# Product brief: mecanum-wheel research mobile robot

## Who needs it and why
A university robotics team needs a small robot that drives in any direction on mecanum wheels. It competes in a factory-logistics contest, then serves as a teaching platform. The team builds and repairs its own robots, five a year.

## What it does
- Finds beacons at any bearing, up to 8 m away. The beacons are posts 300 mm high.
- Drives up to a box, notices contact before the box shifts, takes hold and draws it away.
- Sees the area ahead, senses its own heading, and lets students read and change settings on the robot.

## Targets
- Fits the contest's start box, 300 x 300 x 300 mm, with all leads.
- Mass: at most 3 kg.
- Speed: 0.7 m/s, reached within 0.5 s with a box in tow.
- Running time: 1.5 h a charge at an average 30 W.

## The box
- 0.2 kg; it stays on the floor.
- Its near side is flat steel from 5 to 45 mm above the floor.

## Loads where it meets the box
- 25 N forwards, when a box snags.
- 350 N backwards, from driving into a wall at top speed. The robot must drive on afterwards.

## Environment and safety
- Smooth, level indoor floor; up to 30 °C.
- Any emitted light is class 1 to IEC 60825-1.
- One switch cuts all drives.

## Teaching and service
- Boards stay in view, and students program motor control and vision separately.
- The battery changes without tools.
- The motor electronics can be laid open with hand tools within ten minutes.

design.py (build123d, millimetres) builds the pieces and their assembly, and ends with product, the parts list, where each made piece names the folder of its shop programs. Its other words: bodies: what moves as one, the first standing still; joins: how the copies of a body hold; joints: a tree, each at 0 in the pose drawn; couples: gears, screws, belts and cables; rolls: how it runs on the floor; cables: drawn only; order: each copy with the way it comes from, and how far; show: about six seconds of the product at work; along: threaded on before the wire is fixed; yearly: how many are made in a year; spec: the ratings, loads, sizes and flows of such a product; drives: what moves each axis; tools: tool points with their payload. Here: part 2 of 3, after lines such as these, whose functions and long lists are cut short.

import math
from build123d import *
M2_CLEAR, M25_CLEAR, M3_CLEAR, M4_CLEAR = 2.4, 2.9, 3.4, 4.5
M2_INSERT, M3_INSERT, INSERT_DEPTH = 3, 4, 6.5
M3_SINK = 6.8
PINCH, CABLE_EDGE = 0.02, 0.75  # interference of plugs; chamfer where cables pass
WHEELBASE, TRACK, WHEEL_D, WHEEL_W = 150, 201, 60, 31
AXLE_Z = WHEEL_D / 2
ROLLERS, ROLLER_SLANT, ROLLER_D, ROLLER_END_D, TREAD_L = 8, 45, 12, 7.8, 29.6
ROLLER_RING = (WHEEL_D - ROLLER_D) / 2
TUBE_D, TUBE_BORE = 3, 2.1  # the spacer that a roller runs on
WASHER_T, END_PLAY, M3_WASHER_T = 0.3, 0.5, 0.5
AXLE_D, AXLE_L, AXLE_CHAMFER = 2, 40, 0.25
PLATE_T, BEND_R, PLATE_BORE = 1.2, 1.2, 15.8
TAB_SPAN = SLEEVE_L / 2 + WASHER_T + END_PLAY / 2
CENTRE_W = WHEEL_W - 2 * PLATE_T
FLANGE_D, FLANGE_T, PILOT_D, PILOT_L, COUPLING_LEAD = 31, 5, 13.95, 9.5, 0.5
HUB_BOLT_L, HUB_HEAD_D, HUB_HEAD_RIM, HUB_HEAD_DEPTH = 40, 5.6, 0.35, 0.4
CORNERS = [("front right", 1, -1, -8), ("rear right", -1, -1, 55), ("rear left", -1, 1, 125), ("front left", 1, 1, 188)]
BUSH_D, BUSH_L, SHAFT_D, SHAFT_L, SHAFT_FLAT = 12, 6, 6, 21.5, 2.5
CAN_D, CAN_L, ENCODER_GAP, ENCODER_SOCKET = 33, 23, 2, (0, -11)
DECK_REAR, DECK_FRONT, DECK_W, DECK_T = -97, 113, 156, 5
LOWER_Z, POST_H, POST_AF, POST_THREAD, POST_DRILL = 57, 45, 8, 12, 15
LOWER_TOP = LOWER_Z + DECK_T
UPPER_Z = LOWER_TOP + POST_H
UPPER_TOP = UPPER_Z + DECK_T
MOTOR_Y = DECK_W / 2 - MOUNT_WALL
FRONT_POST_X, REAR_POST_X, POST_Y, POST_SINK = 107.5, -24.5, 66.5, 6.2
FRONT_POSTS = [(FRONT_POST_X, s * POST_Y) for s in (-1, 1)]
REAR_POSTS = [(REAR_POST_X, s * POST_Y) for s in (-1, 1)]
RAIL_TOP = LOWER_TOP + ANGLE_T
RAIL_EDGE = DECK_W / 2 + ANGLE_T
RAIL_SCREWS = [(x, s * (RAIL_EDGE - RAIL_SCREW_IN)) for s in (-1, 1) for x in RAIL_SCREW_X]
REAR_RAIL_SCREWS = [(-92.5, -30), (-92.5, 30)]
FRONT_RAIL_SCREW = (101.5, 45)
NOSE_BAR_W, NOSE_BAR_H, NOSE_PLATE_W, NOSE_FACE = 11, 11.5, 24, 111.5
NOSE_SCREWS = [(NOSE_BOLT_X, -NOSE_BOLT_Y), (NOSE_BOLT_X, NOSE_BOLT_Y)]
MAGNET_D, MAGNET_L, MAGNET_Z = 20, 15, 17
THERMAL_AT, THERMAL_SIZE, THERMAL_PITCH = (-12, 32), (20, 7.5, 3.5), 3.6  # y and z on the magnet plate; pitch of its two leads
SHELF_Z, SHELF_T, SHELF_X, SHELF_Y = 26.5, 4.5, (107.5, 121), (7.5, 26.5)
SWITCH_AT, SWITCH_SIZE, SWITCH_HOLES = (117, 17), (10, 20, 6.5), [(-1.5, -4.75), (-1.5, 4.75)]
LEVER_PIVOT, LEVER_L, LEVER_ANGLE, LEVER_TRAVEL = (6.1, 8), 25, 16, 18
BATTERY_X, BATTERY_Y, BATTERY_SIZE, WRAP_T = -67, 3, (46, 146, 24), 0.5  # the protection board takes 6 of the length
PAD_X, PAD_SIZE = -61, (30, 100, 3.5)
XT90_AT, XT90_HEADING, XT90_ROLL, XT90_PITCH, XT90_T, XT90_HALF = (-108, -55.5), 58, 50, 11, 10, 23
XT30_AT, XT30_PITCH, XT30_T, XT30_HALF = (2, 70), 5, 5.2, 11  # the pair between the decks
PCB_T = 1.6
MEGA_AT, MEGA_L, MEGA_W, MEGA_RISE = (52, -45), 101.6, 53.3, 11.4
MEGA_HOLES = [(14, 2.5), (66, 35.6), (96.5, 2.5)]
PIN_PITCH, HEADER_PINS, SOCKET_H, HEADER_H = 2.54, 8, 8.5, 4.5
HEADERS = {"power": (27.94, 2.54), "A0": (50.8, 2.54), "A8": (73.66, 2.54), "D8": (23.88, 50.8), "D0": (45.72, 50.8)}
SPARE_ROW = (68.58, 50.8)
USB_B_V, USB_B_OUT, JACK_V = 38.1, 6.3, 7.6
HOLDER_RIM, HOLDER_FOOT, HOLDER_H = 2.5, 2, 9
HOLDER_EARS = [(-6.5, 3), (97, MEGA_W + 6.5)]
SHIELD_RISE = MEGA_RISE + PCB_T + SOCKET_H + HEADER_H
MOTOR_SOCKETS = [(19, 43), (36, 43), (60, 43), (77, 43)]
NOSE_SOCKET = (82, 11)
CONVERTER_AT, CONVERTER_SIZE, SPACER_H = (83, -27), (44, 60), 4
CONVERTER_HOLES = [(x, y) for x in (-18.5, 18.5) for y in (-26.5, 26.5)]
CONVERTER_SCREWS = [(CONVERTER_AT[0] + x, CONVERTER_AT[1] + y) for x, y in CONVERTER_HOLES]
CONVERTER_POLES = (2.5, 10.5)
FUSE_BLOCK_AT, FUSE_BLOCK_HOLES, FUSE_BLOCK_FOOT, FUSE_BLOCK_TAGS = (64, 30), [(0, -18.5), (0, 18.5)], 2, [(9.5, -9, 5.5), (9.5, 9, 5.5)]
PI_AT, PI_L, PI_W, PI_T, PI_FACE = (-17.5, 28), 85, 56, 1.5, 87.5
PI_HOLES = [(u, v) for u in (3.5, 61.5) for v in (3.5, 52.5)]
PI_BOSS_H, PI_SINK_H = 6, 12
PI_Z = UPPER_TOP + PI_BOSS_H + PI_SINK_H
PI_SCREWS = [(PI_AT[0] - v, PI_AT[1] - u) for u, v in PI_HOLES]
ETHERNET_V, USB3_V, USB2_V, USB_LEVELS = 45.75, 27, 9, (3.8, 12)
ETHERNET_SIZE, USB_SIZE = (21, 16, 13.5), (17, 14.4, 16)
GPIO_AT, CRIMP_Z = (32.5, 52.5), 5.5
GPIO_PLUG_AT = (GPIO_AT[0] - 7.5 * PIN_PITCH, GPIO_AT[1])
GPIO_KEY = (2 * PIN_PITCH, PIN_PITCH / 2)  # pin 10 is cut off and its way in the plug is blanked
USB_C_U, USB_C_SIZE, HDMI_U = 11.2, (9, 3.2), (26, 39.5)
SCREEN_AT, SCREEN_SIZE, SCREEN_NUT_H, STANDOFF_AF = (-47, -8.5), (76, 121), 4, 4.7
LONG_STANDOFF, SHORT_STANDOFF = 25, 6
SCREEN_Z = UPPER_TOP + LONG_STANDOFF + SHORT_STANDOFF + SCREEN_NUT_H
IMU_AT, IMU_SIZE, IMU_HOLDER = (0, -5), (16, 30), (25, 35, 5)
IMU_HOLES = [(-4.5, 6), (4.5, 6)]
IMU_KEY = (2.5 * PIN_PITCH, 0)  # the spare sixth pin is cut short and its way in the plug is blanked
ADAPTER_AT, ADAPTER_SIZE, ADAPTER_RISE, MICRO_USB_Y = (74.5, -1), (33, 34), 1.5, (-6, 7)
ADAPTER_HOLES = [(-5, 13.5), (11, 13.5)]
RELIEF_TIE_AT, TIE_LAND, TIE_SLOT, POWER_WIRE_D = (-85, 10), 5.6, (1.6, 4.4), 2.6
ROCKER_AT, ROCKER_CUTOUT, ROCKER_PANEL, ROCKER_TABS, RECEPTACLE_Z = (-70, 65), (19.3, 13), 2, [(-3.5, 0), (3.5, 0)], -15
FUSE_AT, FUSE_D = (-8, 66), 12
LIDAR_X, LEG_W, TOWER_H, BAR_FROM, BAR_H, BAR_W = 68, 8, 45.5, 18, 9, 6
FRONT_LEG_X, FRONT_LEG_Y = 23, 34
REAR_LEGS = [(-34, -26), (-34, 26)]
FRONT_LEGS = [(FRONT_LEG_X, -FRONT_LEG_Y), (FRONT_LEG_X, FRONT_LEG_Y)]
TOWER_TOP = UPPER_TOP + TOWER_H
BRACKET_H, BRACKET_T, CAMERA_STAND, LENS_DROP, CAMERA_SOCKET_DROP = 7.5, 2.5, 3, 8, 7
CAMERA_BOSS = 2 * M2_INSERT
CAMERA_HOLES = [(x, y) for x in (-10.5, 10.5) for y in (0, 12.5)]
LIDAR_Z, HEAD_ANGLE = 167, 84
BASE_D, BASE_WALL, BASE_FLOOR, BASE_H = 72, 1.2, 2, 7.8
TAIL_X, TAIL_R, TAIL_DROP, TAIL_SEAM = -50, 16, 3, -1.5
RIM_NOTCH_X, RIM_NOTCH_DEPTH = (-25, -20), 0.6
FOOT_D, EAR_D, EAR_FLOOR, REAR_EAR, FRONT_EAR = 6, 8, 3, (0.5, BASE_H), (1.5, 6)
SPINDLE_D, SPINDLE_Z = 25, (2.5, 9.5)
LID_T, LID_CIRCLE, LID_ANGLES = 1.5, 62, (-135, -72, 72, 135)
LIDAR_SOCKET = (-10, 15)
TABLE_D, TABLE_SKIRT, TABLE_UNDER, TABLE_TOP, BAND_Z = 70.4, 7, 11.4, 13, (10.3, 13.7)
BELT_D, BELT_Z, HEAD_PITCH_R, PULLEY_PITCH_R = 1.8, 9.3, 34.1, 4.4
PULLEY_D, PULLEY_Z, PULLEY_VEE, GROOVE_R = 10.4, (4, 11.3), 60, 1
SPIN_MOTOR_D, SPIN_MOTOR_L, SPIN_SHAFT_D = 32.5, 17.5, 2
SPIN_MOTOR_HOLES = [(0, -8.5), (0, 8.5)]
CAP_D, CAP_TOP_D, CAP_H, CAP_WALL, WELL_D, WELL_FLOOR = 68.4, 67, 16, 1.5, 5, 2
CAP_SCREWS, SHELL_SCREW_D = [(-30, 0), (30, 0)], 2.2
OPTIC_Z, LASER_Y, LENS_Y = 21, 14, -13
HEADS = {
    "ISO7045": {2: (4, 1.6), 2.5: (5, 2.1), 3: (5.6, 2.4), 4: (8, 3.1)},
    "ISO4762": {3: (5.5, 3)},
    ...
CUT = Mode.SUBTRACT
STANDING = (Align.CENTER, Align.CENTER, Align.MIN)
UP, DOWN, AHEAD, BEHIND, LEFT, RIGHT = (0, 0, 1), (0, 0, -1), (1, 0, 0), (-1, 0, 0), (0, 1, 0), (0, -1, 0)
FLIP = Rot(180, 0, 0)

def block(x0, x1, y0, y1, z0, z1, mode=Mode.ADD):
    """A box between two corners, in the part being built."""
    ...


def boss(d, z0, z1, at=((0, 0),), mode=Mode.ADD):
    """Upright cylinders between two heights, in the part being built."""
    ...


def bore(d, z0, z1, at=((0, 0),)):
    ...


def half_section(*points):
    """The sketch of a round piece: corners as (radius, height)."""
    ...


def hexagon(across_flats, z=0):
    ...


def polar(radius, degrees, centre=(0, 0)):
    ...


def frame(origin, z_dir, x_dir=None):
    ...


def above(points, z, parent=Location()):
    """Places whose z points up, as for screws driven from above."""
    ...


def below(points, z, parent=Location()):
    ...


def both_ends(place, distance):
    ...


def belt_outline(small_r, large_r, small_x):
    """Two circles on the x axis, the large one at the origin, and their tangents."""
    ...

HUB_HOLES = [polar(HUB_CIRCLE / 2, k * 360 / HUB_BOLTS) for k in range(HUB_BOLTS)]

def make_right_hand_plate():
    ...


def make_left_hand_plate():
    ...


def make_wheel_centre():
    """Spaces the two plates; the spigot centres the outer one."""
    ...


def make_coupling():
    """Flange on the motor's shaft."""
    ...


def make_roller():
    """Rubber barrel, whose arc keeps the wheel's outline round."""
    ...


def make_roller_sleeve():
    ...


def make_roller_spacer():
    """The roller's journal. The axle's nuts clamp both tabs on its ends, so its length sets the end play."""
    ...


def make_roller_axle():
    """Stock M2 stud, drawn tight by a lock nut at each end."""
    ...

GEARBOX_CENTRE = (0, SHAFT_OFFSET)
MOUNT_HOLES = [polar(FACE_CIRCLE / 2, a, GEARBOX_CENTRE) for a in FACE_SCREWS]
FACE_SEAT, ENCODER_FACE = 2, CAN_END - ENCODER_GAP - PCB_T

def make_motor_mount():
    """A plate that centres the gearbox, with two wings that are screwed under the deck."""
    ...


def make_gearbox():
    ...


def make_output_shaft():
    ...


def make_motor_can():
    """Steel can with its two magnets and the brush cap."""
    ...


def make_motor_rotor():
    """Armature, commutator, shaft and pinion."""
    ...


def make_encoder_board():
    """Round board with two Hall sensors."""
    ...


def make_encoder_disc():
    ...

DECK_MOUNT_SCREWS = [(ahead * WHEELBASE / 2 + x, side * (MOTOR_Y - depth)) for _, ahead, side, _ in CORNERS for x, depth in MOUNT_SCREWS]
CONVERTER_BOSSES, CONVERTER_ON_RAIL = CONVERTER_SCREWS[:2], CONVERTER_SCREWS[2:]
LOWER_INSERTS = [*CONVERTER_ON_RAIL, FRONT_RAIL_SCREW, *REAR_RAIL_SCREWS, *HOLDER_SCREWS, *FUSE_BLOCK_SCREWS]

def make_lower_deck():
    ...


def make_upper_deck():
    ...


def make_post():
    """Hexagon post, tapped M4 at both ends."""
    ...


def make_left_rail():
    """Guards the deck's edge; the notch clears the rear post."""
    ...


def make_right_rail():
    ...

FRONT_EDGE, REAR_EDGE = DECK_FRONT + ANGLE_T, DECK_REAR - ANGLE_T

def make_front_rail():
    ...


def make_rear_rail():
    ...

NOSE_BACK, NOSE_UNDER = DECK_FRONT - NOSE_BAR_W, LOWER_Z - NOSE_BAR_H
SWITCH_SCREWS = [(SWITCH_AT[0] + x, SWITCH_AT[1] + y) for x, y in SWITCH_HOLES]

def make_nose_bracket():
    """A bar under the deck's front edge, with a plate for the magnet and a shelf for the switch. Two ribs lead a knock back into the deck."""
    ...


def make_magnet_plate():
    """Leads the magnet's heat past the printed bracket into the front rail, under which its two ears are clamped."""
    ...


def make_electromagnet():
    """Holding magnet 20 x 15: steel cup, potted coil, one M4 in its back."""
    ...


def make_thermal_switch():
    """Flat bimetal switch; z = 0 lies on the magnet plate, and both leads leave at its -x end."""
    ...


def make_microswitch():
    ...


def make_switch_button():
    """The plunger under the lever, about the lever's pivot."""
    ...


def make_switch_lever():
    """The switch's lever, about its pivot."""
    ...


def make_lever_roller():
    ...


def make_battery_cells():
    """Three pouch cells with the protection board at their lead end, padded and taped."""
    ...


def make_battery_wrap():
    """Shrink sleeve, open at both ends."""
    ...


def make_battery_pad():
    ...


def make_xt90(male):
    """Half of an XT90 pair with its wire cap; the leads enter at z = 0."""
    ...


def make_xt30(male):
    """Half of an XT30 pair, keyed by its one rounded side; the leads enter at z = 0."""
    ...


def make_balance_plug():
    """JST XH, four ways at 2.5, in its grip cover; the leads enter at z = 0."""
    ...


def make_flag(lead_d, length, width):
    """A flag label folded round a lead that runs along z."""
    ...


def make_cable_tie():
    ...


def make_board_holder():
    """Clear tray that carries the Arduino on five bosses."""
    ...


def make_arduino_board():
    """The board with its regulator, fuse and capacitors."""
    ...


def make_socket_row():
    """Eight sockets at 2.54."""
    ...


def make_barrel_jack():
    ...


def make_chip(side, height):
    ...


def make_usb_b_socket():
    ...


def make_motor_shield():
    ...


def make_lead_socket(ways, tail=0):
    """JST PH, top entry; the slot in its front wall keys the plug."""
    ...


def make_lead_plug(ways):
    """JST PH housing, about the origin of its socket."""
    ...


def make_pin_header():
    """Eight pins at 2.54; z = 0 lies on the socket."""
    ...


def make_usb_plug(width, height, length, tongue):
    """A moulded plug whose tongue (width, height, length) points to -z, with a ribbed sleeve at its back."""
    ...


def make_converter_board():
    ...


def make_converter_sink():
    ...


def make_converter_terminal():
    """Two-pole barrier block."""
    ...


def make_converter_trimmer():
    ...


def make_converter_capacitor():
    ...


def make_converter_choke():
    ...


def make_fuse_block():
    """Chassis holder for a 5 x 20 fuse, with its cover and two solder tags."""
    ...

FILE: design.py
def make_spacer():
    with BuildPart() as spacer:
        boss(6, 0, SPACER_H)
        bore(3.2, 0, SPACER_H)
    return spacer.part


# ---------------------------------------------------------------- computer; z = 0 is the face that carries the parts
RIBBON_U, RIBBON_V, RIBBON_W, RIBBON_T, RIBBON_SOCKET_H, RIBBON_GRIP = 46.5, 11.5, 16, 0.3, 5.5, 3.5
PROCESSOR_AT, PROCESSOR_SIZE, PAD_T, BACK_PAD_T = (29.5, 32.5), (15, 2.4), 0.5, 1.5
CARD_SIZE, CARD_OUT = (15, 11, 0.8), 2.5  # microSD


def make_computer_board():
    with BuildPart() as board:
        with BuildSketch():
            with Locations((PI_L / 2, PI_W / 2)):
                RectangleRounded(PI_L, PI_W, 3)
        extrude(amount=-PI_T)
        bore(2.7, -PI_T, 0, PI_HOLES)
    return board.part


def make_port_shell(length, width, height):
    """The tin round a network or USB socket; its mouth lies at x = 0."""
    with BuildPart() as shell:
        block(-length, 0, -width / 2, width / 2, 0, height)
        block(0.5 - length, 0, 0.7 - width / 2, width / 2 - 0.7, 0.7, height - 0.7, CUT)
    return shell.part


def network_mouth():
    """RJ45, with the notch for the plug's latch."""
    block(-14, 0, -6, 6, 4, 11.5, CUT)
    block(-14, 0, -3, 3, 1.5, 4, CUT)


def make_network_shell():
    _, width, height = ETHERNET_SIZE
    with BuildPart() as shell:
        add(make_port_shell(*ETHERNET_SIZE))
        block(-1, 0, -width / 2, width / 2, 0, height)
        network_mouth()
    return shell.part


def make_network_insert():
    length, width, height = ETHERNET_SIZE
    with BuildPart() as insert:
        block(0.5 - length, -1, 0.7 - width / 2, width / 2 - 0.7, 0.7, height - 0.7)
        network_mouth()
    return insert.part


def usb_mouths():
    """Two USB A."""
    for z in USB_LEVELS:
        block(-10, 0, -6.1, 6.1, z - 2.3, z + 2.3, CUT)


def make_usb_shell():
    with BuildPart() as shell:
        add(make_port_shell(*USB_SIZE))
        block(-1, 0, -USB_SIZE[1] / 2, USB_SIZE[1] / 2, 0, USB_SIZE[2])
        usb_mouths()
    return shell.part


def make_usb_insert():
    length, width, height = USB_SIZE
    with BuildPart() as insert:
        block(0.5 - length, -1, 0.7 - width / 2, width / 2 - 0.7, 0.7, height - 0.7)
        usb_mouths()
    return insert.part


def make_edge_socket(width, height=3, wall=0.5):
    """Micro HDMI, USB C or micro USB; its mouth lies at y = 0 and looks to -y."""
    with BuildPart() as socket:
        block(-width / 2, width / 2, 0, 6.5, 0, height)
        block(wall - width / 2, width / 2 - wall, 0, 5, wall, height - wall, CUT)
    return socket.part


def make_gpio_header():
    with BuildPart() as header:
        Box(20 * PIN_PITCH, 5, 2.5, align=STANDING)
        with Locations((0, 0, 2.5)), GridLocations(PIN_PITCH, PIN_PITCH, 20, 2):
            Box(0.64, 0.64, 6, align=STANDING)
        bore(1, 2.5, 8.5, [(GPIO_PLUG_AT[0] - GPIO_AT[0] + GPIO_KEY[0], GPIO_KEY[1])])
    return header.part


def make_audio_jack():
    with BuildPart() as jack:
        block(-3.5, 3.5, 0, 12, 0, 6)
        with BuildSketch(Plane.XZ):
            with Locations((0, 3)):
                Circle(2.9)
                Circle(1.8, mode=CUT)
        extrude(amount=2.5)
    return jack.part


def make_ribbon_socket():
    """Takes a fifteen-way ribbon, which comes in along -z."""
    with BuildPart() as socket:
        Box(20, 4, RIBBON_SOCKET_H, align=STANDING)
        with Locations((0, 0, RIBBON_SOCKET_H)):
            Box(RIBBON_W, RIBBON_T - PINCH, 2 * RIBBON_GRIP, mode=CUT)
    return socket.part


def make_card_slot():
    """x = 0 is the board's edge."""
    with BuildPart() as slot:
        block(1.5, 13.5, -6, 6, 0, 1.4)
        block(0, CARD_SIZE[0] - CARD_OUT, -CARD_SIZE[1] / 2, CARD_SIZE[1] / 2, 0.3, 0.3 + CARD_SIZE[2] - PINCH, CUT)
    return slot.part


def make_memory_card():
    with BuildPart() as card:
        with Locations((CARD_SIZE[0] / 2 - CARD_OUT, 0, 0.3)):
            Box(*CARD_SIZE, align=STANDING)
    return card.part


def make_lower_heat_sink():
    """The half of the heat-sink case that lies on the processor; its four legs are tapped M2.5."""
    with BuildPart() as sink:
        block(8, 65, 7, 48.5, 6.2, PI_SINK_H)
        with Locations((*PROCESSOR_AT, PROCESSOR_SIZE[1] + PAD_T)):
            Box(PROCESSOR_SIZE[0], PROCESSOR_SIZE[0], 4, align=STANDING)
        for v0, v1, u0, u1 in ((1, 9, 0.5, 65), (44, 48.5, 0.5, 65), (44, 55.5, 0.5, 6.5), (44, 55.5, 58.5, 65)):
            block(u0, u1, v0, v1, 6.2, PI_SINK_H)
        boss(5.6, 0, 6.2, PI_HOLES)
        for v in range(26, 44, 4):
            block(8, 65, v, v + 2, 8.5, PI_SINK_H, CUT)
        block(RIBBON_U - 4, RIBBON_U + 4, 0, 2 * RIBBON_V + 1, 6.2, PI_SINK_H, CUT)
        bore(2.5, 0, PI_SINK_H, PI_HOLES)
    return sink.part


def make_upper_heat_sink():
    """The finned half of the case, on the board's back; z = 0 lies on the board."""
    with BuildPart() as sink:
        with BuildSketch(Plane.XY.offset(BACK_PAD_T)):
            with Locations((PI_L / 2 + 0.5, -PI_W / 2)):
                RectangleRounded(PI_L + 2, PI_W, 3)
        extrude(amount=6.5)
        chamfer(sink.edges().group_by(Axis.Z)[-1], 2.5)
        with Locations((PI_L / 2, -PI_W / 2, 8)), GridLocations(0, 4.8, 1, 9):
            Box(PI_L + 6, 2.4, 9, mode=CUT)
        boss(5.6, 0, BACK_PAD_T, [(u, -v) for u, v in PI_HOLES])
        with Locations(*[(u, -v, 8) for u, v in PI_HOLES]):
            CounterBoreHole(M25_CLEAR / 2, 2.7, 5)
    return sink.part


def make_jumper_housing(ways, rows, key):
    """Crimp housing at 2.54 that slips over header pins; its mouth lies at z = 0. A blanked way keys it."""
    with BuildPart() as housing:
        Box(ways * PIN_PITCH, rows * PIN_PITCH, 14, align=STANDING)
        with GridLocations(PIN_PITCH, PIN_PITCH, ways, rows):
            Box(0.64 - PINCH, 0.64 - PINCH, 2 * CRIMP_Z, mode=CUT)
            with Locations((0, 0, CRIMP_Z)):
                Box(2, 2, 14, align=STANDING, mode=CUT)
        boss(1.2, 0, CRIMP_Z, [key])
    return housing.part


# ---------------------------------------------------------------- screen; z = 0 is the underside of its board
def make_screen_board():
    with BuildPart() as board:
        Box(*SCREEN_SIZE, PCB_T, align=STANDING)
        block(-11, 11, 44, 49, -2.5, 0)
    return board.part


def make_screen_nut():
    with BuildPart() as nut:
        boss(5.5, -SCREEN_NUT_H, 0)
        bore(2.5, -SCREEN_NUT_H, 0)
    return nut.part


def make_screen_backing():
    with BuildPart() as backing:
        with Locations((0, 0, PCB_T)):
            Box(SCREEN_SIZE[0] - 3, SCREEN_SIZE[1] - 3, 2, align=STANDING)
    return backing.part


def make_screen_frame():
    w, l = SCREEN_SIZE
    with BuildPart() as frame:
        block(-w / 2, w / 2, -l / 2, l / 2, PCB_T + 2, 7)
        with Locations((0, 0, 5.3)), GridLocations(38, l, 2, 2):
            Box(4, 1, 1.2, mode=CUT)
    return frame.part


VIEW_AT, VIEW_SIZE = (2, 0), (65, 109)


def make_screen_bezel():
    with BuildPart() as bezel:
        with Locations((0, 0, 7)):
            Box(SCREEN_SIZE[0] - 2, SCREEN_SIZE[1] - 2, 1.4, align=STANDING)
        with Locations((0, 0, 8.4)):
            Box(*SCREEN_SIZE, 1.1, align=STANDING)
        with Locations((*VIEW_AT, 8.4)):
            Box(*VIEW_SIZE, 1.1, align=STANDING, mode=CUT)
    return bezel.part


def make_screen_glass():
    """The display area lies behind the cover glass."""
    with BuildPart() as glass:
        with Locations((*VIEW_AT, 8.4)):
            Box(*VIEW_SIZE, 1.1, align=STANDING)
    return glass.part


STUD_L = 3.5


def make_standoff(length):
    """Brass hexagon, M2.5 inside below and outside above."""
    with BuildPart() as standoff:
        extrude(hexagon(STANDOFF_AF), length)
        boss(2.5, length, length + STUD_L)
        bore(2.5, 0, min(length - 1.5, 7))
    return standoff.part


# ---------------------------------------------------------------- inertial sensor and lidar adapter
def make_imu_holder():
    """A block that keeps the sensor level; the pocket clears its solder joints."""
    w, l, h = IMU_HOLDER
    with BuildPart() as holder:
        with BuildSketch():
            RectangleRounded(w, l, 1.5)
        extrude(amount=h)
        with BuildSketch(Plane.XY.offset(h)):
            with Locations((0, 13)):
                RectangleRounded(w - 6, 4, 1)
        extrude(amount=-2, mode=CUT)
        bore(M3_CLEAR, 0, h, IMU_HOLES)
    return holder.part


def make_imu_board():
    with BuildPart() as board:
        Box(*IMU_SIZE, PCB_T, align=STANDING)
        bore(3.2, 0, PCB_T, IMU_HOLES)
        block(-2, 2, -9, -5, PCB_T, PCB_T + 1)
        block(3, 6, -13, -11.4, PCB_T, PCB_T + 1.2)
        block(-6, -3, -13, -11.4, PCB_T, PCB_T + 1.2)
        with Locations((0, 13, PCB_T)), GridLocations(PIN_PITCH, 0, 6, 1):
            Box(0.64, 0.64, 1.92, align=STANDING)
            with Locations((0, 4, 1.6)):
                Box(0.64, 8, 0.64)
        block(IMU_KEY[0] - 0.5, IMU_KEY[0] + 0.5, IMU_SIZE[1] / 2, IMU_SIZE[1], PCB_T, PCB_T + 3, CUT)
    return board.part


def make_adapter_board():
    with BuildPart() as board:
        Box(*ADAPTER_SIZE, PCB_T, align=STANDING)
        bore(3.2, 0, PCB_T, ADAPTER_HOLES)
        block(-4, 1, -10, -5, PCB_T, PCB_T + 1)
        block(-3, 3, 0, 4, PCB_T, PCB_T + 1.6)
        with Locations((5, -10, PCB_T)), GridLocations(3, 3, 2, 3):
            Box(2, 1.2, 0.8, align=STANDING)
        with Locations((-7, -7, PCB_T)), GridLocations(0, 3, 1, 5):
            Box(1.6, 0.8, 0.6, align=STANDING)
        block(-9, -5.5, -16, -14.4, PCB_T, PCB_T + 1.2)
    return board.part


def make_adapter_socket():
    """JST PH, eight ways, with the lidar's plug in it."""
    with BuildPart() as socket:
        block(11, 19, -9, 9, PCB_T, PCB_T + 4.8)
        block(19, 20, -9.4, 9.4, PCB_T + 0.4, PCB_T + 4.4)
    return socket.part


def make_fuse_holder():
    """Panel holder for a 5 x 20 fuse, M12 x 1; z = 0 is the panel's face."""
    with BuildPart() as holder:
        revolve(half_section((0, -22), (5, -22), (5, -10), (FUSE_D / 2, -10), (FUSE_D / 2, 0), (7.5, 0), (7.5, 2), (5.5, 2), (5.5, 5), (0, 5)), Axis.Z)
        block(-1.5, 1.5, -0.3, 0.3, -27, -22)
        block(-5.5, -4.9, -1.5, 1.5, -21, -14)
        block(-4, 4, -0.5, 0.5, 4, 5, CUT)
    return holder.part


def make_fuse_nut():
    with BuildPart() as nut:
        extrude(hexagon(15), 3)
        bore(FUSE_D, 0, 3)
    return nut.part


def make_rocker_switch():
    """21 x 15 snap-in switch with two 4.8 tabs; z = 0 is the panel's face."""
    end = ROCKER_CUTOUT[0] / 2
    with BuildPart() as switch:
        block(-10.5, 10.5, -7.5, 7.5, 0, 2)
        block(-9.5, 9.5, -6.35, 6.35, -11, 0)
        with Locations(*[(x, y, -17.1) for x, y in ROCKER_TABS]):
            Box(0.8, 4.8, 6.1, align=STANDING)
        with BuildSketch(Plane.XZ):
            Polygon((9, -8), (9.5, -8), (end + 0.5, -ROCKER_PANEL - 0.5), (end, -ROCKER_PANEL), (9, -ROCKER_PANEL), align=None)
            mirror(about=Plane.YZ)
        extrude(amount=3, both=True)
        with BuildSketch(Plane.XZ):
            Polygon((-8.3, 2), (8.3, 2), (8.3, 5.1), (-8.3, 3.1), align=None)
        extrude(amount=5, both=True)
    return switch.part


def make_receptacle():
    """Insulated flag receptacle for a 4.8 tab, about the panel's face; its wire leaves to -y."""
    with BuildPart() as receptacle:
        block(-2, 2, -7, 3.4, -17.6, -11)
        block(PINCH - 0.4, 0.4 - PINCH, -2.4, 2.4, -17.1, -11, CUT)
        with BuildSketch(Plane.XZ.offset(2.4)):
            with Locations((0, RECEPTACLE_Z)):
                Circle(POWER_WIRE_D / 2 + 0.2)
        extrude(amount=4.6, mode=CUT)
    return receptacle.part


def make_relief_tie():
    """Binds the two power leads to a deck; z = 0 is the underside of what it binds."""
    height = DECK_T + POWER_WIRE_D
    with BuildPart() as tie:
        with BuildSketch(Plane.XZ):
            with Locations((0, height / 2)):
                RectangleRounded(TIE_LAND + 2, height + 2, 1)
                Rectangle(TIE_LAND, height, mode=CUT)
        extrude(amount=1.8, both=True)
        block(-2.5, 2.5, -2.5, 2.5, -4, -0.5)
    return tie.part


# ---------------------------------------------------------------- tower and camera
def leg_outline(legs):
    with BuildSketch() as sketch:
        with Locations(*legs):
            Rectangle(LEG_W, LEG_W)
        chamfer(vertices(), 1)
    return sketch.sketch


def make_tower():
    """Four legs tied by three bars."""
    legs = REAR_LEGS + FRONT_LEGS
    with BuildPart() as tower:
        extrude(leg_outline(legs), TOWER_H)
        with BuildSketch(Plane.XY.offset(BAR_FROM)):
            for start, end in (*zip(REAR_LEGS, FRONT_LEGS), FRONT_LEGS):
                SlotCenterPoint((Vector(*start) + Vector(*end)) / 2, end, BAR_W)
        extrude(amount=BAR_H)
        bore(M3_INSERT, 0, INSERT_DEPTH, legs)
        bore(M3_INSERT, TOWER_H - INSERT_DEPTH, TOWER_H, legs)
    return tower.part


BRACKET_FACE = FRONT_LEG_X + LEG_W / 2
CAMERA_PLANE = Plane((BRACKET_FACE - BRACKET_T - CAMERA_STAND, 0, -LENS_DROP), x_dir=(0, 1, 0), z_dir=(1, 0, 0))


def make_camera_bracket():
    """Sits between the tower's front legs and the lidar; z = 0 lies on the legs."""
    with BuildPart() as bracket:
        extrude(leg_outline(FRONT_LEGS), BRACKET_H)
        with BuildSketch(CAMERA_PLANE.offset(CAMERA_STAND)):
            with Locations((0, LENS_DROP + BRACKET_H / 2)):
                Rectangle(2 * FRONT_LEG_Y - LEG_W + 2, BRACKET_H)
            with Locations((0, 3.5)):
                Rectangle(28, 23)
            Rectangle(9.5, 9.5, mode=CUT)
        extrude(amount=BRACKET_T)
        with BuildSketch(CAMERA_PLANE):
            with Locations(*CAMERA_HOLES):
                Rectangle(CAMERA_BOSS, CAMERA_BOSS)
        extrude(amount=CAMERA_STAND)
        with BuildSketch(CAMERA_PLANE):
            with Locations(*CAMERA_HOLES):
                Circle(M2_INSERT / 2)
        extrude(amount=CAMERA_STAND + 1.5, mode=CUT)
        bore(M3_CLEAR, 0, BRACKET_H, FRONT_LEGS)
    return bracket.part


def make_camera_board():
    """25 x 24; the lens looks along z."""
    with BuildPart() as board:
        block(-12.5, 12.5, -9.5, 14.5, -1, 0)
        bore(2.2, -1, 0, CAMERA_HOLES)
    return board.part


def make_camera_lens():
    with BuildPart() as lens:
        Box(8.5, 8.5, 4.5, align=STANDING)
        boss(7, 4.5, 7.5)
        bore(3, 7, 7.5)
    return lens.part


# x, y, z of the ribbon's middle, from its fold under the computer to the camera's socket
RIBBON_WAY = [(-17.5, -18.5, 115.5), (-14.5, -18, 120), (-10, -17, 126.5), (0, -13, 134), (11, -9, 137.5), (23, -5, 136), (35, -3, 133), (49, -1, 131.5),
              (62, 0, 132), (70, 0, 136), (76, 0, 141)]
RIBBON_LAYERS, RIBBON_BEND = (117.3, 114.9, 113.7), 2


def make_ribbon():
    """Fifteen-way flat cable. It leaves the computer's socket, doubles back under the heat sink, and is folded at 45 degrees to run forward."""
    x, y, mouth = PI_AT[0] - RIBBON_V, PI_AT[1] - RIBBON_U, PI_Z - RIBBON_SOCKET_H
    half, skin, (top, middle, low) = RIBBON_W / 2, RIBBON_T / 2, RIBBON_LAYERS
    end = (LIDAR_X + CAMERA_PLANE.origin.X - 1 - RIBBON_SOCKET_H, 0, TOWER_TOP - LENS_DROP - CAMERA_SOCKET_DROP)
    way = Edge.make_spline([Vector(p) for p in ((x + half + 0.5, y, low), *RIBBON_WAY, end)], [Vector(AHEAD), Vector(AHEAD)], scale=False)
    with BuildPart() as ribbon:
        for k in range(41):
            along = way % (k / 40)
            with BuildSketch(Plane(way @ (k / 40), x_dir=LEFT, z_dir=(along.X, 0, along.Z))):
                Rectangle(RIBBON_W, RIBBON_T)
        loft()
        with Locations(Plane(end, x_dir=LEFT, z_dir=AHEAD).location):
            Box(RIBBON_W, RIBBON_T, RIBBON_GRIP, align=STANDING)
        block(x + half, x + half + 0.5, y - half, y + half, low - skin, low + skin)
        with BuildSketch(Plane.XY.offset(low - skin), Plane.XY.offset(middle - skin)):  # the fold's two leaves
            Polygon((x - half, y + half), (x + half, y - half), (x + half, y + half), align=None)
        extrude(amount=RIBBON_T)
        with BuildSketch(Plane((x, y, (middle + low) / 2), x_dir=(1, 1, 0), z_dir=(1, -1, 0))):  # its crease
            Circle((middle - low) / 2 + skin)
            Circle((middle - low) / 2 - skin, mode=CUT)
            Rectangle(RIBBON_W, RIBBON_W, align=(Align.MIN, Align.CENTER), mode=CUT)
        extrude(amount=half * math.sqrt(2) - 1, both=True)
        with BuildSketch(Plane.YZ.offset(x)):
            with BuildLine():
                FilletPolyline((y, mouth + RIBBON_GRIP), (y, top), (y + half + 1, top), radius=RIBBON_BEND)
                JernArc((y + half + 1, top), (1, 0), (top - middle) / 2, -180)
                Line((y + half + 1, middle), (y + half, middle))
            trace(line_width=RIBBON_T)
        extrude(amount=half, both=True)
    return ribbon.part


# ---------------------------------------------------------------- lidar
LID_SCREWS = [polar(LID_CIRCLE / 2, a) for a in LID_ANGLES]
TAIL_SCREWS = [(TAIL_X + x, y) for x, y in SPIN_MOTOR_HOLES]
SPIN_SEAT = -0.5


def make_lidar_base():
    """Tray with a tail for the motor and four feet. The bearing, feed coil and data link inside it are left out"""
    with BuildPart() as base:
        extrude(Face(belt_outline(TAIL_R, BASE_D / 2, TAIL_X)), BASE_H, dir=(0, 0, 1))
        with BuildSketch():
            add(Face(belt_outline(TAIL_R, BASE_D / 2, TAIL_X)))
            Circle(BASE_D / 2 + 0.5, mode=CUT)
            split(bisect_by=Plane.YZ.offset(-30), keep=Keep.BOTTOM)
        extrude(amount=TAIL_DROP, dir=(0, 0, -1))
        with BuildSketch(Plane.XY.offset(TAIL_SEAM)):  # the seam round the tail
            add(Face(belt_outline(TAIL_R + 1, BASE_D / 2 + 1, TAIL_X)))
            add(Face(belt_outline(TAIL_R - 0.3, BASE_D / 2 - 0.3, TAIL_X)), mode=CUT)
        extrude(amount=0.3, dir=(0, 0, 1), mode=CUT)
        for legs, (low, high), stand in ((REAR_LEGS, REAR_EAR, TOWER_TOP), (FRONT_LEGS, FRONT_EAR, TOWER_TOP + BRACKET_H)):
            with BuildSketch(Plane.XY.offset(low)):
                for leg in legs:
                    SlotCenterPoint(Vector(*leg) * 0.92, leg, EAR_D)
            extrude(amount=high - low)
            boss(FOOT_D, stand - LIDAR_Z, low, legs)
        room = Face(belt_outline(TAIL_R - BASE_WALL, BASE_D / 2 - BASE_WALL, TAIL_X))
        extrude(room.moved(Location((0, 0, BASE_FLOOR))), BASE_H, dir=(0, 0, 1), mode=CUT)
        bore(M3_CLEAR, TOWER_TOP - LIDAR_Z, BASE_H, REAR_LEGS + FRONT_LEGS)
        bore(6, EAR_FLOOR, BASE_H, REAR_LEGS + FRONT_LEGS)
        block(*RIM_NOTCH_X, -BASE_D / 2, BASE_D / 2, BASE_H - RIM_NOTCH_DEPTH, BASE_H, CUT)
        boss(SPINDLE_D + 6, BASE_FLOOR, SPINDLE_Z[1])
        bore(SPINDLE_D + 0.06, *SPINDLE_Z)
        boss(5.5, BASE_FLOOR, 6, LID_SCREWS)
        bore(SHELL_SCREW_D, 0, 6, LID_SCREWS)
        bore(6.6, -TAIL_DROP, BASE_FLOOR, [(TAIL_X, 0)])
        with Locations(*[(x, y, BASE_FLOOR) for x, y in TAIL_SCREWS]):
            CounterBoreHole(M25_CLEAR / 2, 2.7, BASE_FLOOR - SPIN_SEAT, BASE_FLOOR + TAIL_DROP)
    return base.part


def make_lidar_lid():
    """Closes the base from below."""
    with BuildPart() as lid:
        boss(BASE_D, -LID_T, 0)
        chamfer(lid.edges().filter_by(GeomType.CIRCLE), 0.4)
        bore(SHELL_SCREW_D, -LID_T, 0, LID_SCREWS)
    return lid.part


def make_turntable():
    """The head's floor, with its spindle and the belt's groove."""
    spindle, skirt, seat = SPINDLE_D / 2, HEAD_PITCH_R - 0.1, CAP_D / 2 + 0.15
    with BuildPart() as table:
        revolve(half_section(
            (0, SPINDLE_Z[0] + 0.1), (spindle, SPINDLE_Z[0] + 0.1), (spindle, TABLE_UNDER), (27.8, TABLE_UNDER), (27.8, TABLE_SKIRT), (skirt, TABLE_SKIRT),
            (skirt, BAND_Z[0]), (TABLE_D / 2, BAND_Z[0]), (TABLE_D / 2, BAND_Z[1] - 0.4), (TABLE_D / 2 - 0.4, BAND_Z[1]), (seat, BAND_Z[1]), (seat, TABLE_TOP),
            (0, TABLE_TOP)), Axis.Z)
        with BuildSketch(Plane.XZ):
            with Locations((HEAD_PITCH_R - BELT_D / 2 + GROOVE_R, BELT_Z)):
                Circle(GROOVE_R)
                Rectangle(3, 2 * GROOVE_R, align=(Align.MIN, Align.CENTER))
        revolve(axis=Axis.Z, mode=CUT)
        bore(SHELL_SCREW_D, TABLE_SKIRT, TABLE_TOP, CAP_SCREWS)
    return table.part


def make_lidar_cap():
    """Blue cover with two screw wells and windows for laser and lens; z = 0 is its rim."""
    low, high = CAP_D / 2, CAP_TOP_D / 2
    with BuildPart() as cap:
        revolve(half_section((0, CAP_H - CAP_WALL), (high - CAP_WALL, CAP_H - CAP_WALL), (low - CAP_WALL, 0), (low, 0), (high, CAP_H), (0, CAP_H)), Axis.Z)
        fillet(cap.edges().filter_by(GeomType.CIRCLE).sort_by(Axis.Z)[-1], 0.6)
        boss(WELL_D + 1.8, 0, CAP_H - CAP_WALL, CAP_SCREWS)
        with Locations(*[(x, y, CAP_H) for x, y in CAP_SCREWS]):
            CounterBoreHole(1.3, WELL_D / 2, CAP_H - WELL_FLOOR)
        with BuildSketch(Plane.YZ):
            for y, d in ((LASER_Y, 7), (LENS_Y, 9)):
                with Locations((y, OPTIC_Z - TABLE_TOP)):
                    Circle(d / 2)
        extrude(amount=low, mode=CUT)
    return cap.part


def make_lidar_pulley():
    """A spool with a vee for the round belt."""
    slope, rim = math.radians(PULLEY_VEE / 2), PULLEY_D / 2
    root = PULLEY_PITCH_R - BELT_D / 2 / math.sin(slope)
    flare = (rim - root) * math.tan(slope)
    with BuildPart() as pulley:
        boss(PULLEY_D, *PULLEY_Z)
        revolve(half_section((root, BELT_Z), (rim, BELT_Z - flare), (rim, BELT_Z + flare)), Axis.Z, mode=CUT)
        bore(SPIN_SHAFT_D, *PULLEY_Z)
    return pulley.part


def make_lidar_belt():
    way = belt_outline(PULLEY_PITCH_R, HEAD_PITCH_R, TAIL_X)
    with BuildPart() as belt:
        with BuildSketch(Plane(way @ 0, z_dir=way % 0)):
            Circle(BELT_D / 2)
        sweep(path=way)
    return belt.part


def make_lidar_motor():
    """32 mm can motor; z = 0 is its face."""
    with BuildPart() as motor:
        boss(SPIN_MOTOR_D, -SPIN_MOTOR_L, 0)
        fillet(motor.edges().sort_by(Axis.Z)[-1], 1)
        boss(SPIN_MOTOR_D + 0.8, -SPIN_MOTOR_L - 0.8, -SPIN_MOTOR_L)
        boss(SPIN_MOTOR_D - 4, -SPIN_MOTOR_L - 3, -SPIN_MOTOR_L)
        with Locations((0, 0, -SPIN_MOTOR_L - 3)), PolarLocations(15, 8, 15):
            Box(2.5, 4, 2.5, align=STANDING)
        boss(SPIN_MOTOR_D + 0.5, -SPIN_MOTOR_L - 4, -SPIN_MOTOR_L - 3)
        boss(6.2, 0, 1.5)
        bore(SPIN_SHAFT_D + 0.06, -15, 1.5)
        bore(2.5, -3.5, 0, SPIN_MOTOR_HOLES)
    return motor.part


def make_lidar_motor_shaft():
    with BuildPart() as shaft:
        boss(SPIN_SHAFT_D, -14.9, PULLEY_Z[1] + TAIL_DROP - 0.2)
    return shaft.part

def make_range_optics():
    """Alloy block that holds laser, lens and line sensor at their base distance."""
    with BuildPart() as optics:
        block(0, 17, LENS_Y - 5, LASER_Y + 4, TABLE_TOP, OPTIC_Z + 4.5)
    return optics.part


def make_barrel(d):
    """Laser module or receiving lens, along z."""
    with BuildPart() as barrel:
        boss(d, 0, 9)
        bore(d - 2.5, 8.5, 9)
    return barrel.part


# ---------------------------------------------------------------- standard parts
def make_screw(standard, d, length):
    head_d, head_h = HEADS[standard][d]
    with BuildPart() as screw:
        boss(head_d, 0, head_h)
        fillet(screw.edges().sort_by(Axis.Z)[-1], head_h * {"ISO4762": 0.1, "ISO1207": 0.15, "ISO7380": 0.8}.get(standard, 0.5))
        boss(d, -length, 0)
        if standard in ("ISO4762", "ISO7380"):
            extrude(hexagon(0.75 * d, head_h), -head_h / 2, mode=CUT)
        else:
            with Locations((0, 0, head_h)), PolarLocations(0, 1 if standard == "ISO1207" else 2, 0, 180):
                Box(head_d if standard == "ISO1207" else head_d / 2, d / 4, head_h, mode=CUT)
    return screw.part


def make_countersunk_screw(d, length, head_d, rim, cross):
    cone = rim + (head_d - d) / 2
    with BuildPart() as screw:
        revolve(half_section((0, 0), (head_d / 2, 0), *([(head_d / 2, -rim)] if rim else []), (d / 2, -cone), (d / 2, -length), (0, -length)), Axis.Z)
        if cross:
            with PolarLocations(0, 2, 20, 180):
                Box(head_d * 0.55, d / 5, 2.4, mode=CUT)
        else:
            extrude(hexagon(2), -1.2, mode=CUT)
    return screw.part


def make_set_screw(d, length):
    with BuildPart() as screw:
        boss(d, -length, 0)
        chamfer(screw.edges().sort_by(Axis.Z)[0], 0.35)
        extrude(hexagon(d / 2), -2, mode=CUT)
    return screw.part


def make_lock_nut(d, across_flats, height):
    with BuildPart() as nut:
        extrude(hexagon(across_flats), 0.8 * d)
        boss(0.95 * across_flats, 0.8 * d, height)
        fillet(nut.edges().sort_by(Axis.Z)[-1], 0.4)
        bore(d, 0, height)
    return nut.part


def make_washer(hole, outside, thickness):
    with BuildPart() as washer:
        boss(outside, 0, thickness)
        bore(hole, 0, thickness)
    return washer.part


def make_insert(d, length):
    with BuildPart() as insert:
        boss(d + 1, -length, 0)
        bore(d, -length, 0)
    return insert.part


# ---------------------------------------------------------------- places
MOTORS = [frame((ahead * WHEELBASE / 2, side * MOTOR_Y, AXLE_Z), (0, side, 0), (-side, 0, 0)) for _, ahead, side, _ in CORNERS]
ROTORS = [motor * Pos(*GEARBOX_CENTRE) for motor in MOTORS]
SHAFTS = [motor * Rot(0, 0, corner[3]) for motor, corner in zip(MOTORS, CORNERS)]
WHEELS = [shaft * Pos(0, 0, TRACK / 2 - MOTOR_Y) for shaft in SHAFTS]
HANDS = [ahead * side for _, ahead, side, _ in CORNERS]  # the rollers form an X from above
ROLLER_PLACES = [wheel * Rot(0, 0, k * 360 / ROLLERS) * Pos(ROLLER_RING, 0, 0) * Rot(-hand * ROLLER_SLANT, 0, 0)
                 for wheel, hand in zip(WHEELS, HANDS) for k in range(ROLLERS)]
PLATES = {hand: [end for wheel, h in zip(WHEELS, HANDS) if h == hand for end in both_ends(wheel, CENTRE_W / 2)] for hand in (1, -1)}
SET_SCREW_L = 12
SET_SCREWS = [wheel * frame((-SHAFT_FLAT - SET_SCREW_L, 0, -(WHEEL_W + FLANGE_T) / 2), BEHIND) for wheel in WHEELS]

HOLDER = Pos(*MEGA_AT, LOWER_TOP) * Rot(0, 0, 90)
MEGA, SHIELD = HOLDER * Pos(0, 0, MEGA_RISE), HOLDER * Pos(0, 0, SHIELD_RISE)
MEGA_TOP, SHIELD_TOP = MEGA * Pos(0, 0, PCB_T), SHIELD * Pos(0, 0, PCB_T)
MOTOR_PORTS, NOSE_PORT = above(MOTOR_SOCKETS, 0, SHIELD_TOP), SHIELD_TOP * Pos(*NOSE_SOCKET)
ENCODER_PORTS = [rotor * Pos(*ENCODER_SOCKET, ENCODER_FACE) * FLIP for rotor in ROTORS]
USB_B_PLUG = MEGA_TOP * frame((-USB_B_OUT, USB_B_V, 5.6), BEHIND, LEFT)
CONVERTER = Pos(*CONVERTER_AT, RAIL_TOP + SPACER_H)
CONVERTER_TOP = CONVERTER * Pos(0, 0, PCB_T)
CONVERTER_ENDS = [CONVERTER_TOP * Rot(0, 0, turn) * Pos(0, -25, 0) for turn in (0, 180)]
FUSE_BLOCK = Pos(*FUSE_BLOCK_AT, LOWER_TOP)
SWITCH = Pos(*SWITCH_AT, SHELF_Z)
LEVER = SWITCH * Pos(*LEVER_PIVOT) * Rot(0, 0, LEVER_ANGLE)
MAGNET = frame((NOSE_FACE, 0, MAGNET_Z), AHEAD)
THERMAL = frame((NOSE_FACE, *THERMAL_AT), AHEAD, LEFT)
BATTERY = Pos(BATTERY_X, BATTERY_Y, LOWER_TOP + PAD_SIZE[2])
XT90_Z = UPPER_TOP + (XT90_PITCH * math.sin(math.radians(XT90_ROLL)) + XT90_T) / 2
XT90 = Pos(*XT90_AT, XT90_Z) * Rot(0, 0, XT90_HEADING) * frame((0, 0, 0), AHEAD, RIGHT) * Rot(0, 0, -XT90_ROLL)
XT90_ROBOT = XT90 * Pos(0, 0, 2 * XT90_HALF) * FLIP
XT30 = frame((*XT30_AT, RAIL_TOP + XT30_T / 2), AHEAD, LEFT)
XT30_LIVE = XT30 * Pos(0, 0, 2 * XT30_HALF) * FLIP
BATTERY_END = BATTERY_Y - BATTERY_SIZE[1] / 2 + WRAP_T
PLUS_WAY = [(-82, BATTERY_END, 79.5), (-85, -84, 78), (-91, -96, 83), (-102, -99, 95), (-112, -90, 109), (-116, -78, 121), (-112, -67, 126)]
BALANCE_WAY = [(-52, -83, 71), (-49, -95, 67), (-40, -104, 64)]
TIE_AT = (77, -61.5, 87.5)
BALANCE_PLUG = frame((-30, -114, 60), (9, -18, -4), (2, 1, 0))

COMPUTER = frame((*PI_AT, PI_Z), DOWN, RIGHT)
COMPUTER_BACK = COMPUTER * Pos(0, 0, -PI_T) * FLIP
CARD = COMPUTER_BACK * Pos(0, -PI_W / 2)
CSI_SOCKET, DSI_SOCKET = (COMPUTER * Pos(*at) * Rot(0, 0, 90) for at in ((RIBBON_U, RIBBON_V), (4.5, PI_W / 2)))
USB_C_SOCKET, *HDMI_SOCKETS = (COMPUTER * Pos(u, -1.2) for u in (USB_C_U, *HDMI_U))
USB_C_PLUG = USB_C_SOCKET * frame((0, 0, USB_C_SIZE[1] / 2), RIGHT, AHEAD)
USB_PORTS = [COMPUTER * Pos(PI_FACE, v) for v in (USB3_V, USB2_V)]
USB_A_PLUGS = [COMPUTER * frame((PI_FACE, USB3_V, z), AHEAD, LEFT) for z in USB_LEVELS]
GPIO_PLUG = COMPUTER * Pos(*GPIO_PLUG_AT, 2.5)
SCREEN = Pos(*SCREEN_AT, SCREEN_Z)
IMU = Pos(*IMU_AT, UPPER_TOP + IMU_HOLDER[2])
IMU_PLUG = IMU * frame((0, 15.5, PCB_T + 1.6), LEFT, AHEAD)
ADAPTER = Pos(*ADAPTER_AT, UPPER_TOP + ADAPTER_RISE)
MICRO_SOCKETS = [ADAPTER * Pos(-ADAPTER_SIZE[0] / 2 - 1, y, PCB_T) * Rot(0, 0, -90) for y in MICRO_USB_Y]
MICRO_PLUG = MICRO_SOCKETS[1] * frame((0, 0, 1.5), RIGHT, AHEAD)
ROCKER = Pos(*ROCKER_AT, UPPER_TOP)
TOWER = Pos(LIDAR_X, 0, UPPER_TOP)
BRACKET = TOWER * Pos(0, 0, TOWER_H)
CAMERA = BRACKET * CAMERA_PLANE.location
LIDAR = Pos(LIDAR_X, 0, LIDAR_Z)
HEAD = LIDAR * Rot(0, 0, HEAD_ANGLE)
SPIN_MOTOR = LIDAR * Pos(TAIL_X, 0, -TAIL_DROP)
LIDAR_PORT = LIDAR * Pos(*LIDAR_SOCKET, -LID_T) * FLIP

if __name__ == "__main__":
    right_plate, left_plate, centre, coupling = make_right_hand_plate(), make_left_hand_plate(), make_wheel_centre(), make_coupling()
    roller, sleeve, axle, washer = make_roller(), make_roller_sleeve(), make_roller_axle(), make_washer(TUBE_D + 0.1, 6, WASHER_T)
    roller_spacer, nose_bolt = make_roller_spacer(), make_screw("ISO7380", 3, 25)
    mount, gearbox, shaft, can = make_motor_mount(), make_gearbox(), make_output_shaft(), make_motor_can()
    rotor, encoder, disc, post = make_motor_rotor(), make_encoder_board(), make_encoder_disc(), make_post()
    axle_nut, hub_nut, rail_nut = make_lock_nut(2, 4, 2.2), make_lock_nut(3, 5.5, 4), make_lock_nut(4, 7, 5)
    insert_m3, insert_m2, set_screw = make_insert(3, 4), make_insert(2, 3), make_set_screw(3, SET_SCREW_L)
    hub_bolt = make_countersunk_screw(3, HUB_BOLT_L, HUB_HEAD_D, HUB_HEAD_RIM, True)
    face_screw, button_m3, washer_m3 = make_screw("ISO4762", 3, 6), make_screw("ISO7380", 3, 6), make_washer(3.2, 7, M3_WASHER_T)
    mount_screw, deck_screw = make_countersunk_screw(3, 10, 6.72, 0, False), make_countersunk_screw(4, 16, 7.5, 0.4, True)
    rail_screw, tapping_22, tapping_29 = make_screw("ISO1207", 4, 12), make_screw("TAPPING", SHELL_SCREW_D, 6.5), make_screw("TAPPING", 2.9, 9.5)
    pan = {(d, length): make_screw("ISO7045", d, length) for d, length in (
        (2, 4), (2, 10), (2.5, 5), (2.5, 8), (2.5, 10), (2.5, 16), (3, 6), (3, 10), (3, 12), (3, 16), (4, 16), (4, 25))}
    header, spacer, sink, terminal = make_pin_header(), make_spacer(), make_converter_sink(), make_converter_terminal()
    capacitor, small_socket, socket_row = make_converter_capacitor(), make_edge_socket(7.5), make_socket_row()
    usb_shell, usb_insert, ribbon_socket = make_usb_shell(), make_usb_insert(), make_ribbon_socket()
    usb_a_plug, screen_nut = make_usb_plug(15, 7.6, 20, (12.2, 4.6, 9.5)), make_screen_nut()
    encoder_socket, motor_socket = make_lead_socket(6), make_lead_socket(6, 3)
    motor_plug, receptacle, relief_tie = make_lead_plug(6), make_receptacle(), make_relief_tie()
    long_standoff, short_standoff = make_standoff(LONG_STANDOFF), make_standoff(SHORT_STANDOFF)

    assembly = Compound(children=[
        Pos(0, 0, LOWER_Z) * make_lower_deck(),  # Lower deck-1
        Pos(0, 0, UPPER_Z) * make_upper_deck(),  # Upper deck-1
        *[place * Rot(0, 0, 30) * post for place in above(FRONT_POSTS + REAR_POSTS, LOWER_TOP)],  # Post
        *[place * deck_screw for place in above(FRONT_POSTS + REAR_POSTS, UPPER_TOP + (7.5 - POST_SINK) / 2 + 0.4)],  # Deck screw
        *[place * pan[4, 25] for place in below(FRONT_POSTS, NOSE_UNDER)],  # Front post screw
        *[place * pan[4, 16] for place in below(REAR_POSTS, LOWER_Z)],  # Rear post screw
        frame((0, -RAIL_EDGE, RAIL_TOP), DOWN, BEHIND) * make_right_rail(),  # Right rail-1
        frame((0, RAIL_EDGE, RAIL_TOP), DOWN, AHEAD) * make_left_rail(),  # Left rail-1
        frame((FRONT_EDGE, 0, RAIL_TOP), DOWN, RIGHT) * make_front_rail(),  # Front rail-1
        frame((REAR_EDGE, 0, RAIL_TOP), DOWN, LEFT) * make_rear_rail(),  # Rear rail-1
        *[place * Rot(0, 0, 60) * rail_screw for place in above(RAIL_SCREWS, RAIL_TOP)],  # Rail screw
        *[place * rail_nut for place in below(RAIL_SCREWS, LOWER_Z)],  # Rail nut
        *[place * button_m3 for place in above([*REAR_RAIL_SCREWS, FRONT_RAIL_SCREW], RAIL_TOP)],  # End rail screw
        *[place * insert_m3 for place in above(LOWER_INSERTS, LOWER_TOP) + above(CONVERTER_BOSSES, RAIL_TOP)],  # Lower deck insert
        *[place * mount for place in MOTORS],  # Motor mount
        *[place * insert_m3 for place in above(DECK_MOUNT_SCREWS, LOWER_Z)],  # Mount insert
        *[place * mount_screw for place in above(DECK_MOUNT_SCREWS, LOWER_TOP - (M3_SINK - 6.72) / 2)],  # Mount screw
        *[place * face_screw for motor in MOTORS for place in above(MOUNT_HOLES, FACE_SEAT, motor)],  # Motor screw
        *[place * gearbox for place in MOTORS],  # Gearbox
        *[place * shaft for place in SHAFTS],  # Output shaft
        *[place * can for place in ROTORS],  # Motor can
        *[place * rotor for place in ROTORS],  # Motor rotor
        *[place * encoder for place in ROTORS],  # Encoder board
        *[place * disc for place in ROTORS],  # Encoder disc
        *[place * encoder_socket for place in ENCODER_PORTS],  # Encoder socket
        *[place * Pos(0, 0, -WHEEL_W / 2) * coupling for place in WHEELS],  # Coupling
        *[place * set_screw for place in SET_SCREWS],  # Set screw
        *[place * centre for place in WHEELS],  # Wheel centre
        *[place * right_plate for place in PLATES[1]],  # Right-hand plate
        *[place * left_plate for place in PLATES[-1]],  # Left-hand plate
        *[place * hub_bolt for wheel in WHEELS for place in below(HUB_HOLES, HUB_HEAD_DEPTH - FLANGE_T - WHEEL_W / 2, wheel)],  # Hub bolt
        *[place * hub_nut for wheel in WHEELS for place in above(HUB_HOLES, WHEEL_W / 2, wheel)],  # Hub nut
        *[place * roller for place in ROLLER_PLACES],  # Roller
        *[place * sleeve for place in ROLLER_PLACES],  # Roller sleeve
        *[place * roller_spacer for place in ROLLER_PLACES],  # Roller spacer
        *[place * Pos(0, 0, AXLE_L / 2) * axle for place in ROLLER_PLACES],  # Roller axle
        *[end * washer for place in ROLLER_PLACES for end in both_ends(place, TAB_SPAN - WASHER_T)],  # Roller washer
        *[end * axle_nut for place in ROLLER_PLACES for end in both_ends(place, TAB_SPAN + PLATE_T)],  # Axle nut
        Location() * make_nose_bracket(),  # Nose bracket-1
        *[place * washer_m3 for place in below(NOSE_SCREWS, NOSE_UNDER)],  # Nose washer
        *[place * nose_bolt for place in above(NOSE_SCREWS, RAIL_TOP)],  # Nose screw
        *[place * hub_nut for place in below(NOSE_SCREWS, NOSE_UNDER - M3_WASHER_T)],  # Nose nut
        Location() * make_magnet_plate(),  # Magnet plate-1
        MAGNET * make_electromagnet(),  # Electromagnet-1
        frame((NOSE_BACK, 0, MAGNET_Z), BEHIND) * pan[4, 16],  # Magnet screw-1
        THERMAL * make_thermal_switch(),  # Thermal switch-1
        SWITCH * make_microswitch(),  # Microswitch-1
        LEVER * make_switch_button(),  # Switch button-1
        LEVER * make_switch_lever(),  # Switch lever-1
        LEVER * make_lever_roller(),  # Lever roller-1
        *[place * insert_m2 for place in above(SWITCH_SCREWS, SHELF_Z)],  # Switch insert
        *[place * pan[2, 10] for place in above(SWITCH_SCREWS, SHELF_Z + SWITCH_SIZE[2])],  # Switch screw
        Pos(PAD_X, 0, LOWER_TOP) * make_battery_pad(),  # Battery pad-1
        BATTERY * make_battery_cells(),  # Battery cells-1
        BATTERY * make_battery_wrap(),  # Battery wrap-1
        XT90 * make_xt90(False),  # Battery plug-1
        XT90_ROBOT * make_xt90(True),  # Power plug-1
        XT30 * make_xt30(True),  # Shield lead plug-1
        XT30_LIVE * make_xt30(False),  # Switch lead plug-1
        BALANCE_PLUG * make_balance_plug(),  # Balance plug-1
        frame(PLUS_WAY[1], (-1, -3, 0.4), (-2, 1, 2.5)) * make_flag(5.6, 19, 17),  # Battery tag-1
        frame(BALANCE_WAY[2], (10, -10, -3.5), (5, 5.7, -2)) * make_flag(4.4, 24, 11),  # Balance tag-1
        frame(TIE_AT, (1, -1, -2), (2, 0, 1)) * make_cable_tie(),  # Cable tie-1
        HOLDER * make_board_holder(),  # Board holder-1
        *[place * pan[3, 6] for place in above(HOLDER_EARS, HOLDER_FOOT, HOLDER)],  # Holder screw
        MEGA * make_arduino_board(),  # Arduino board-1
        *[place * socket_row for place in above([*HEADERS.values(), SPARE_ROW], 0, MEGA_TOP)],  # Socket row
        MEGA_TOP * make_barrel_jack(),  # Barrel jack-1
        MEGA_TOP * Pos(51, 28) * make_chip(14, 1.2),  # Microcontroller-1
        MEGA_TOP * make_usb_b_socket(),  # Arduino USB socket-1
        *[place * tapping_29 for place in above(MEGA_HOLES, PCB_T, MEGA)],  # Arduino screw
        SHIELD * make_motor_shield(),  # Motor shield-1
        *[place * header for place in above(HEADERS.values(), SOCKET_H, MEGA_TOP)],  # Pin header
        *[place * motor_socket for place in MOTOR_PORTS],  # Lead socket
        NOSE_PORT * make_lead_socket(4, 3),  # Nose socket-1
        *[place * motor_plug for place in MOTOR_PORTS + ENCODER_PORTS],  # Lead plug
        NOSE_PORT * make_lead_plug(4),  # Nose plug-1
        USB_B_PLUG * make_usb_plug(11.5, 11, 25, (8.4, 7.6, 8.5)),  # USB B plug-1
        *[place * spacer for place in above(CONVERTER_SCREWS, RAIL_TOP)],  # Converter spacer
        CONVERTER * make_converter_board(),  # Converter board-1
        *[CONVERTER_TOP * Pos(x, 0, 0) * Rot(0, 0, turn) * Pos(0, shift, 0) * sink for x, turn, shift in ((0, 0, 0), (0, 180, 23))],  # Converter sink
        *[place * terminal for place in CONVERTER_ENDS],  # Converter terminal
        *[place * pan[3, 6] for end in CONVERTER_ENDS for place in above([(x, 0) for x in CONVERTER_POLES], 7.5, end)],  # Terminal screw
        CONVERTER_TOP * make_converter_trimmer(),  # Converter trimmer-1
        *[place * capacitor for place in above([(x, y) for x in (-1, 9.5) for y in (-14, 14)], 0, CONVERTER_TOP)],  # Converter capacitor
        CONVERTER_TOP * make_converter_choke(),  # Converter choke-1
        *[place * washer_m3 for place in above(CONVERTER_HOLES, 0, CONVERTER_TOP)],  # Converter washer
        *[place * pan[3, 12] for place in above(CONVERTER_HOLES, M3_WASHER_T, CONVERTER_TOP)],  # Converter screw
        FUSE_BLOCK * make_fuse_block(),  # Fuse block-1
        *[place * pan[3, 6] for place in above(FUSE_BLOCK_HOLES, FUSE_BLOCK_FOOT, FUSE_BLOCK)],  # Fuse block screw
        COMPUTER * make_computer_board(),  # Computer board-1
        COMPUTER * Pos(*PROCESSOR_AT) * make_chip(*PROCESSOR_SIZE),  # Processor-1
        COMPUTER * Pos(*GPIO_AT) * make_gpio_header(),  # GPIO header-1
        COMPUTER * Pos(54, 0) * make_audio_jack(),  # Audio jack-1
        *[place * ribbon_socket for place in (CSI_SOCKET, DSI_SOCKET)],  # Ribbon socket
        COMPUTER * Pos(PI_FACE, ETHERNET_V) * make_network_shell(),  # Network shell-1
        COMPUTER * Pos(PI_FACE, ETHERNET_V) * make_network_insert(),  # Network insert-1
        *[place * usb_shell for place in USB_PORTS],  # USB shell
        *[place * usb_insert for place in USB_PORTS],  # USB insert
        *[place * small_socket for place in HDMI_SOCKETS],  # Edge socket
        USB_C_SOCKET * make_edge_socket(*USB_C_SIZE, 0.3),  # USB C socket-1
        USB_C_PLUG * make_usb_plug(12, 6.5, 23, (8.3, 2.6, 4.8)),  # USB C plug-1
        CARD * make_card_slot(),  # Card slot-1
        CARD * make_memory_card(),  # Memory card-1
        COMPUTER * Pos(*PROCESSOR_AT, PROCESSOR_SIZE[1]) * make_chip(PROCESSOR_SIZE[0], PAD_T),  # Processor pad-1
        COMPUTER_BACK * Pos(PROCESSOR_AT[0], -PROCESSOR_AT[1]) * make_chip(25, BACK_PAD_T),  # Back pad-1
        COMPUTER * make_lower_heat_sink(),  # Lower heat sink-1
        COMPUTER_BACK * make_upper_heat_sink(),  # Upper heat sink-1
        *[place * pan[2.5, 8] for place in above(PI_SCREWS, PI_Z + PI_T + 3)],  # Heat sink screw
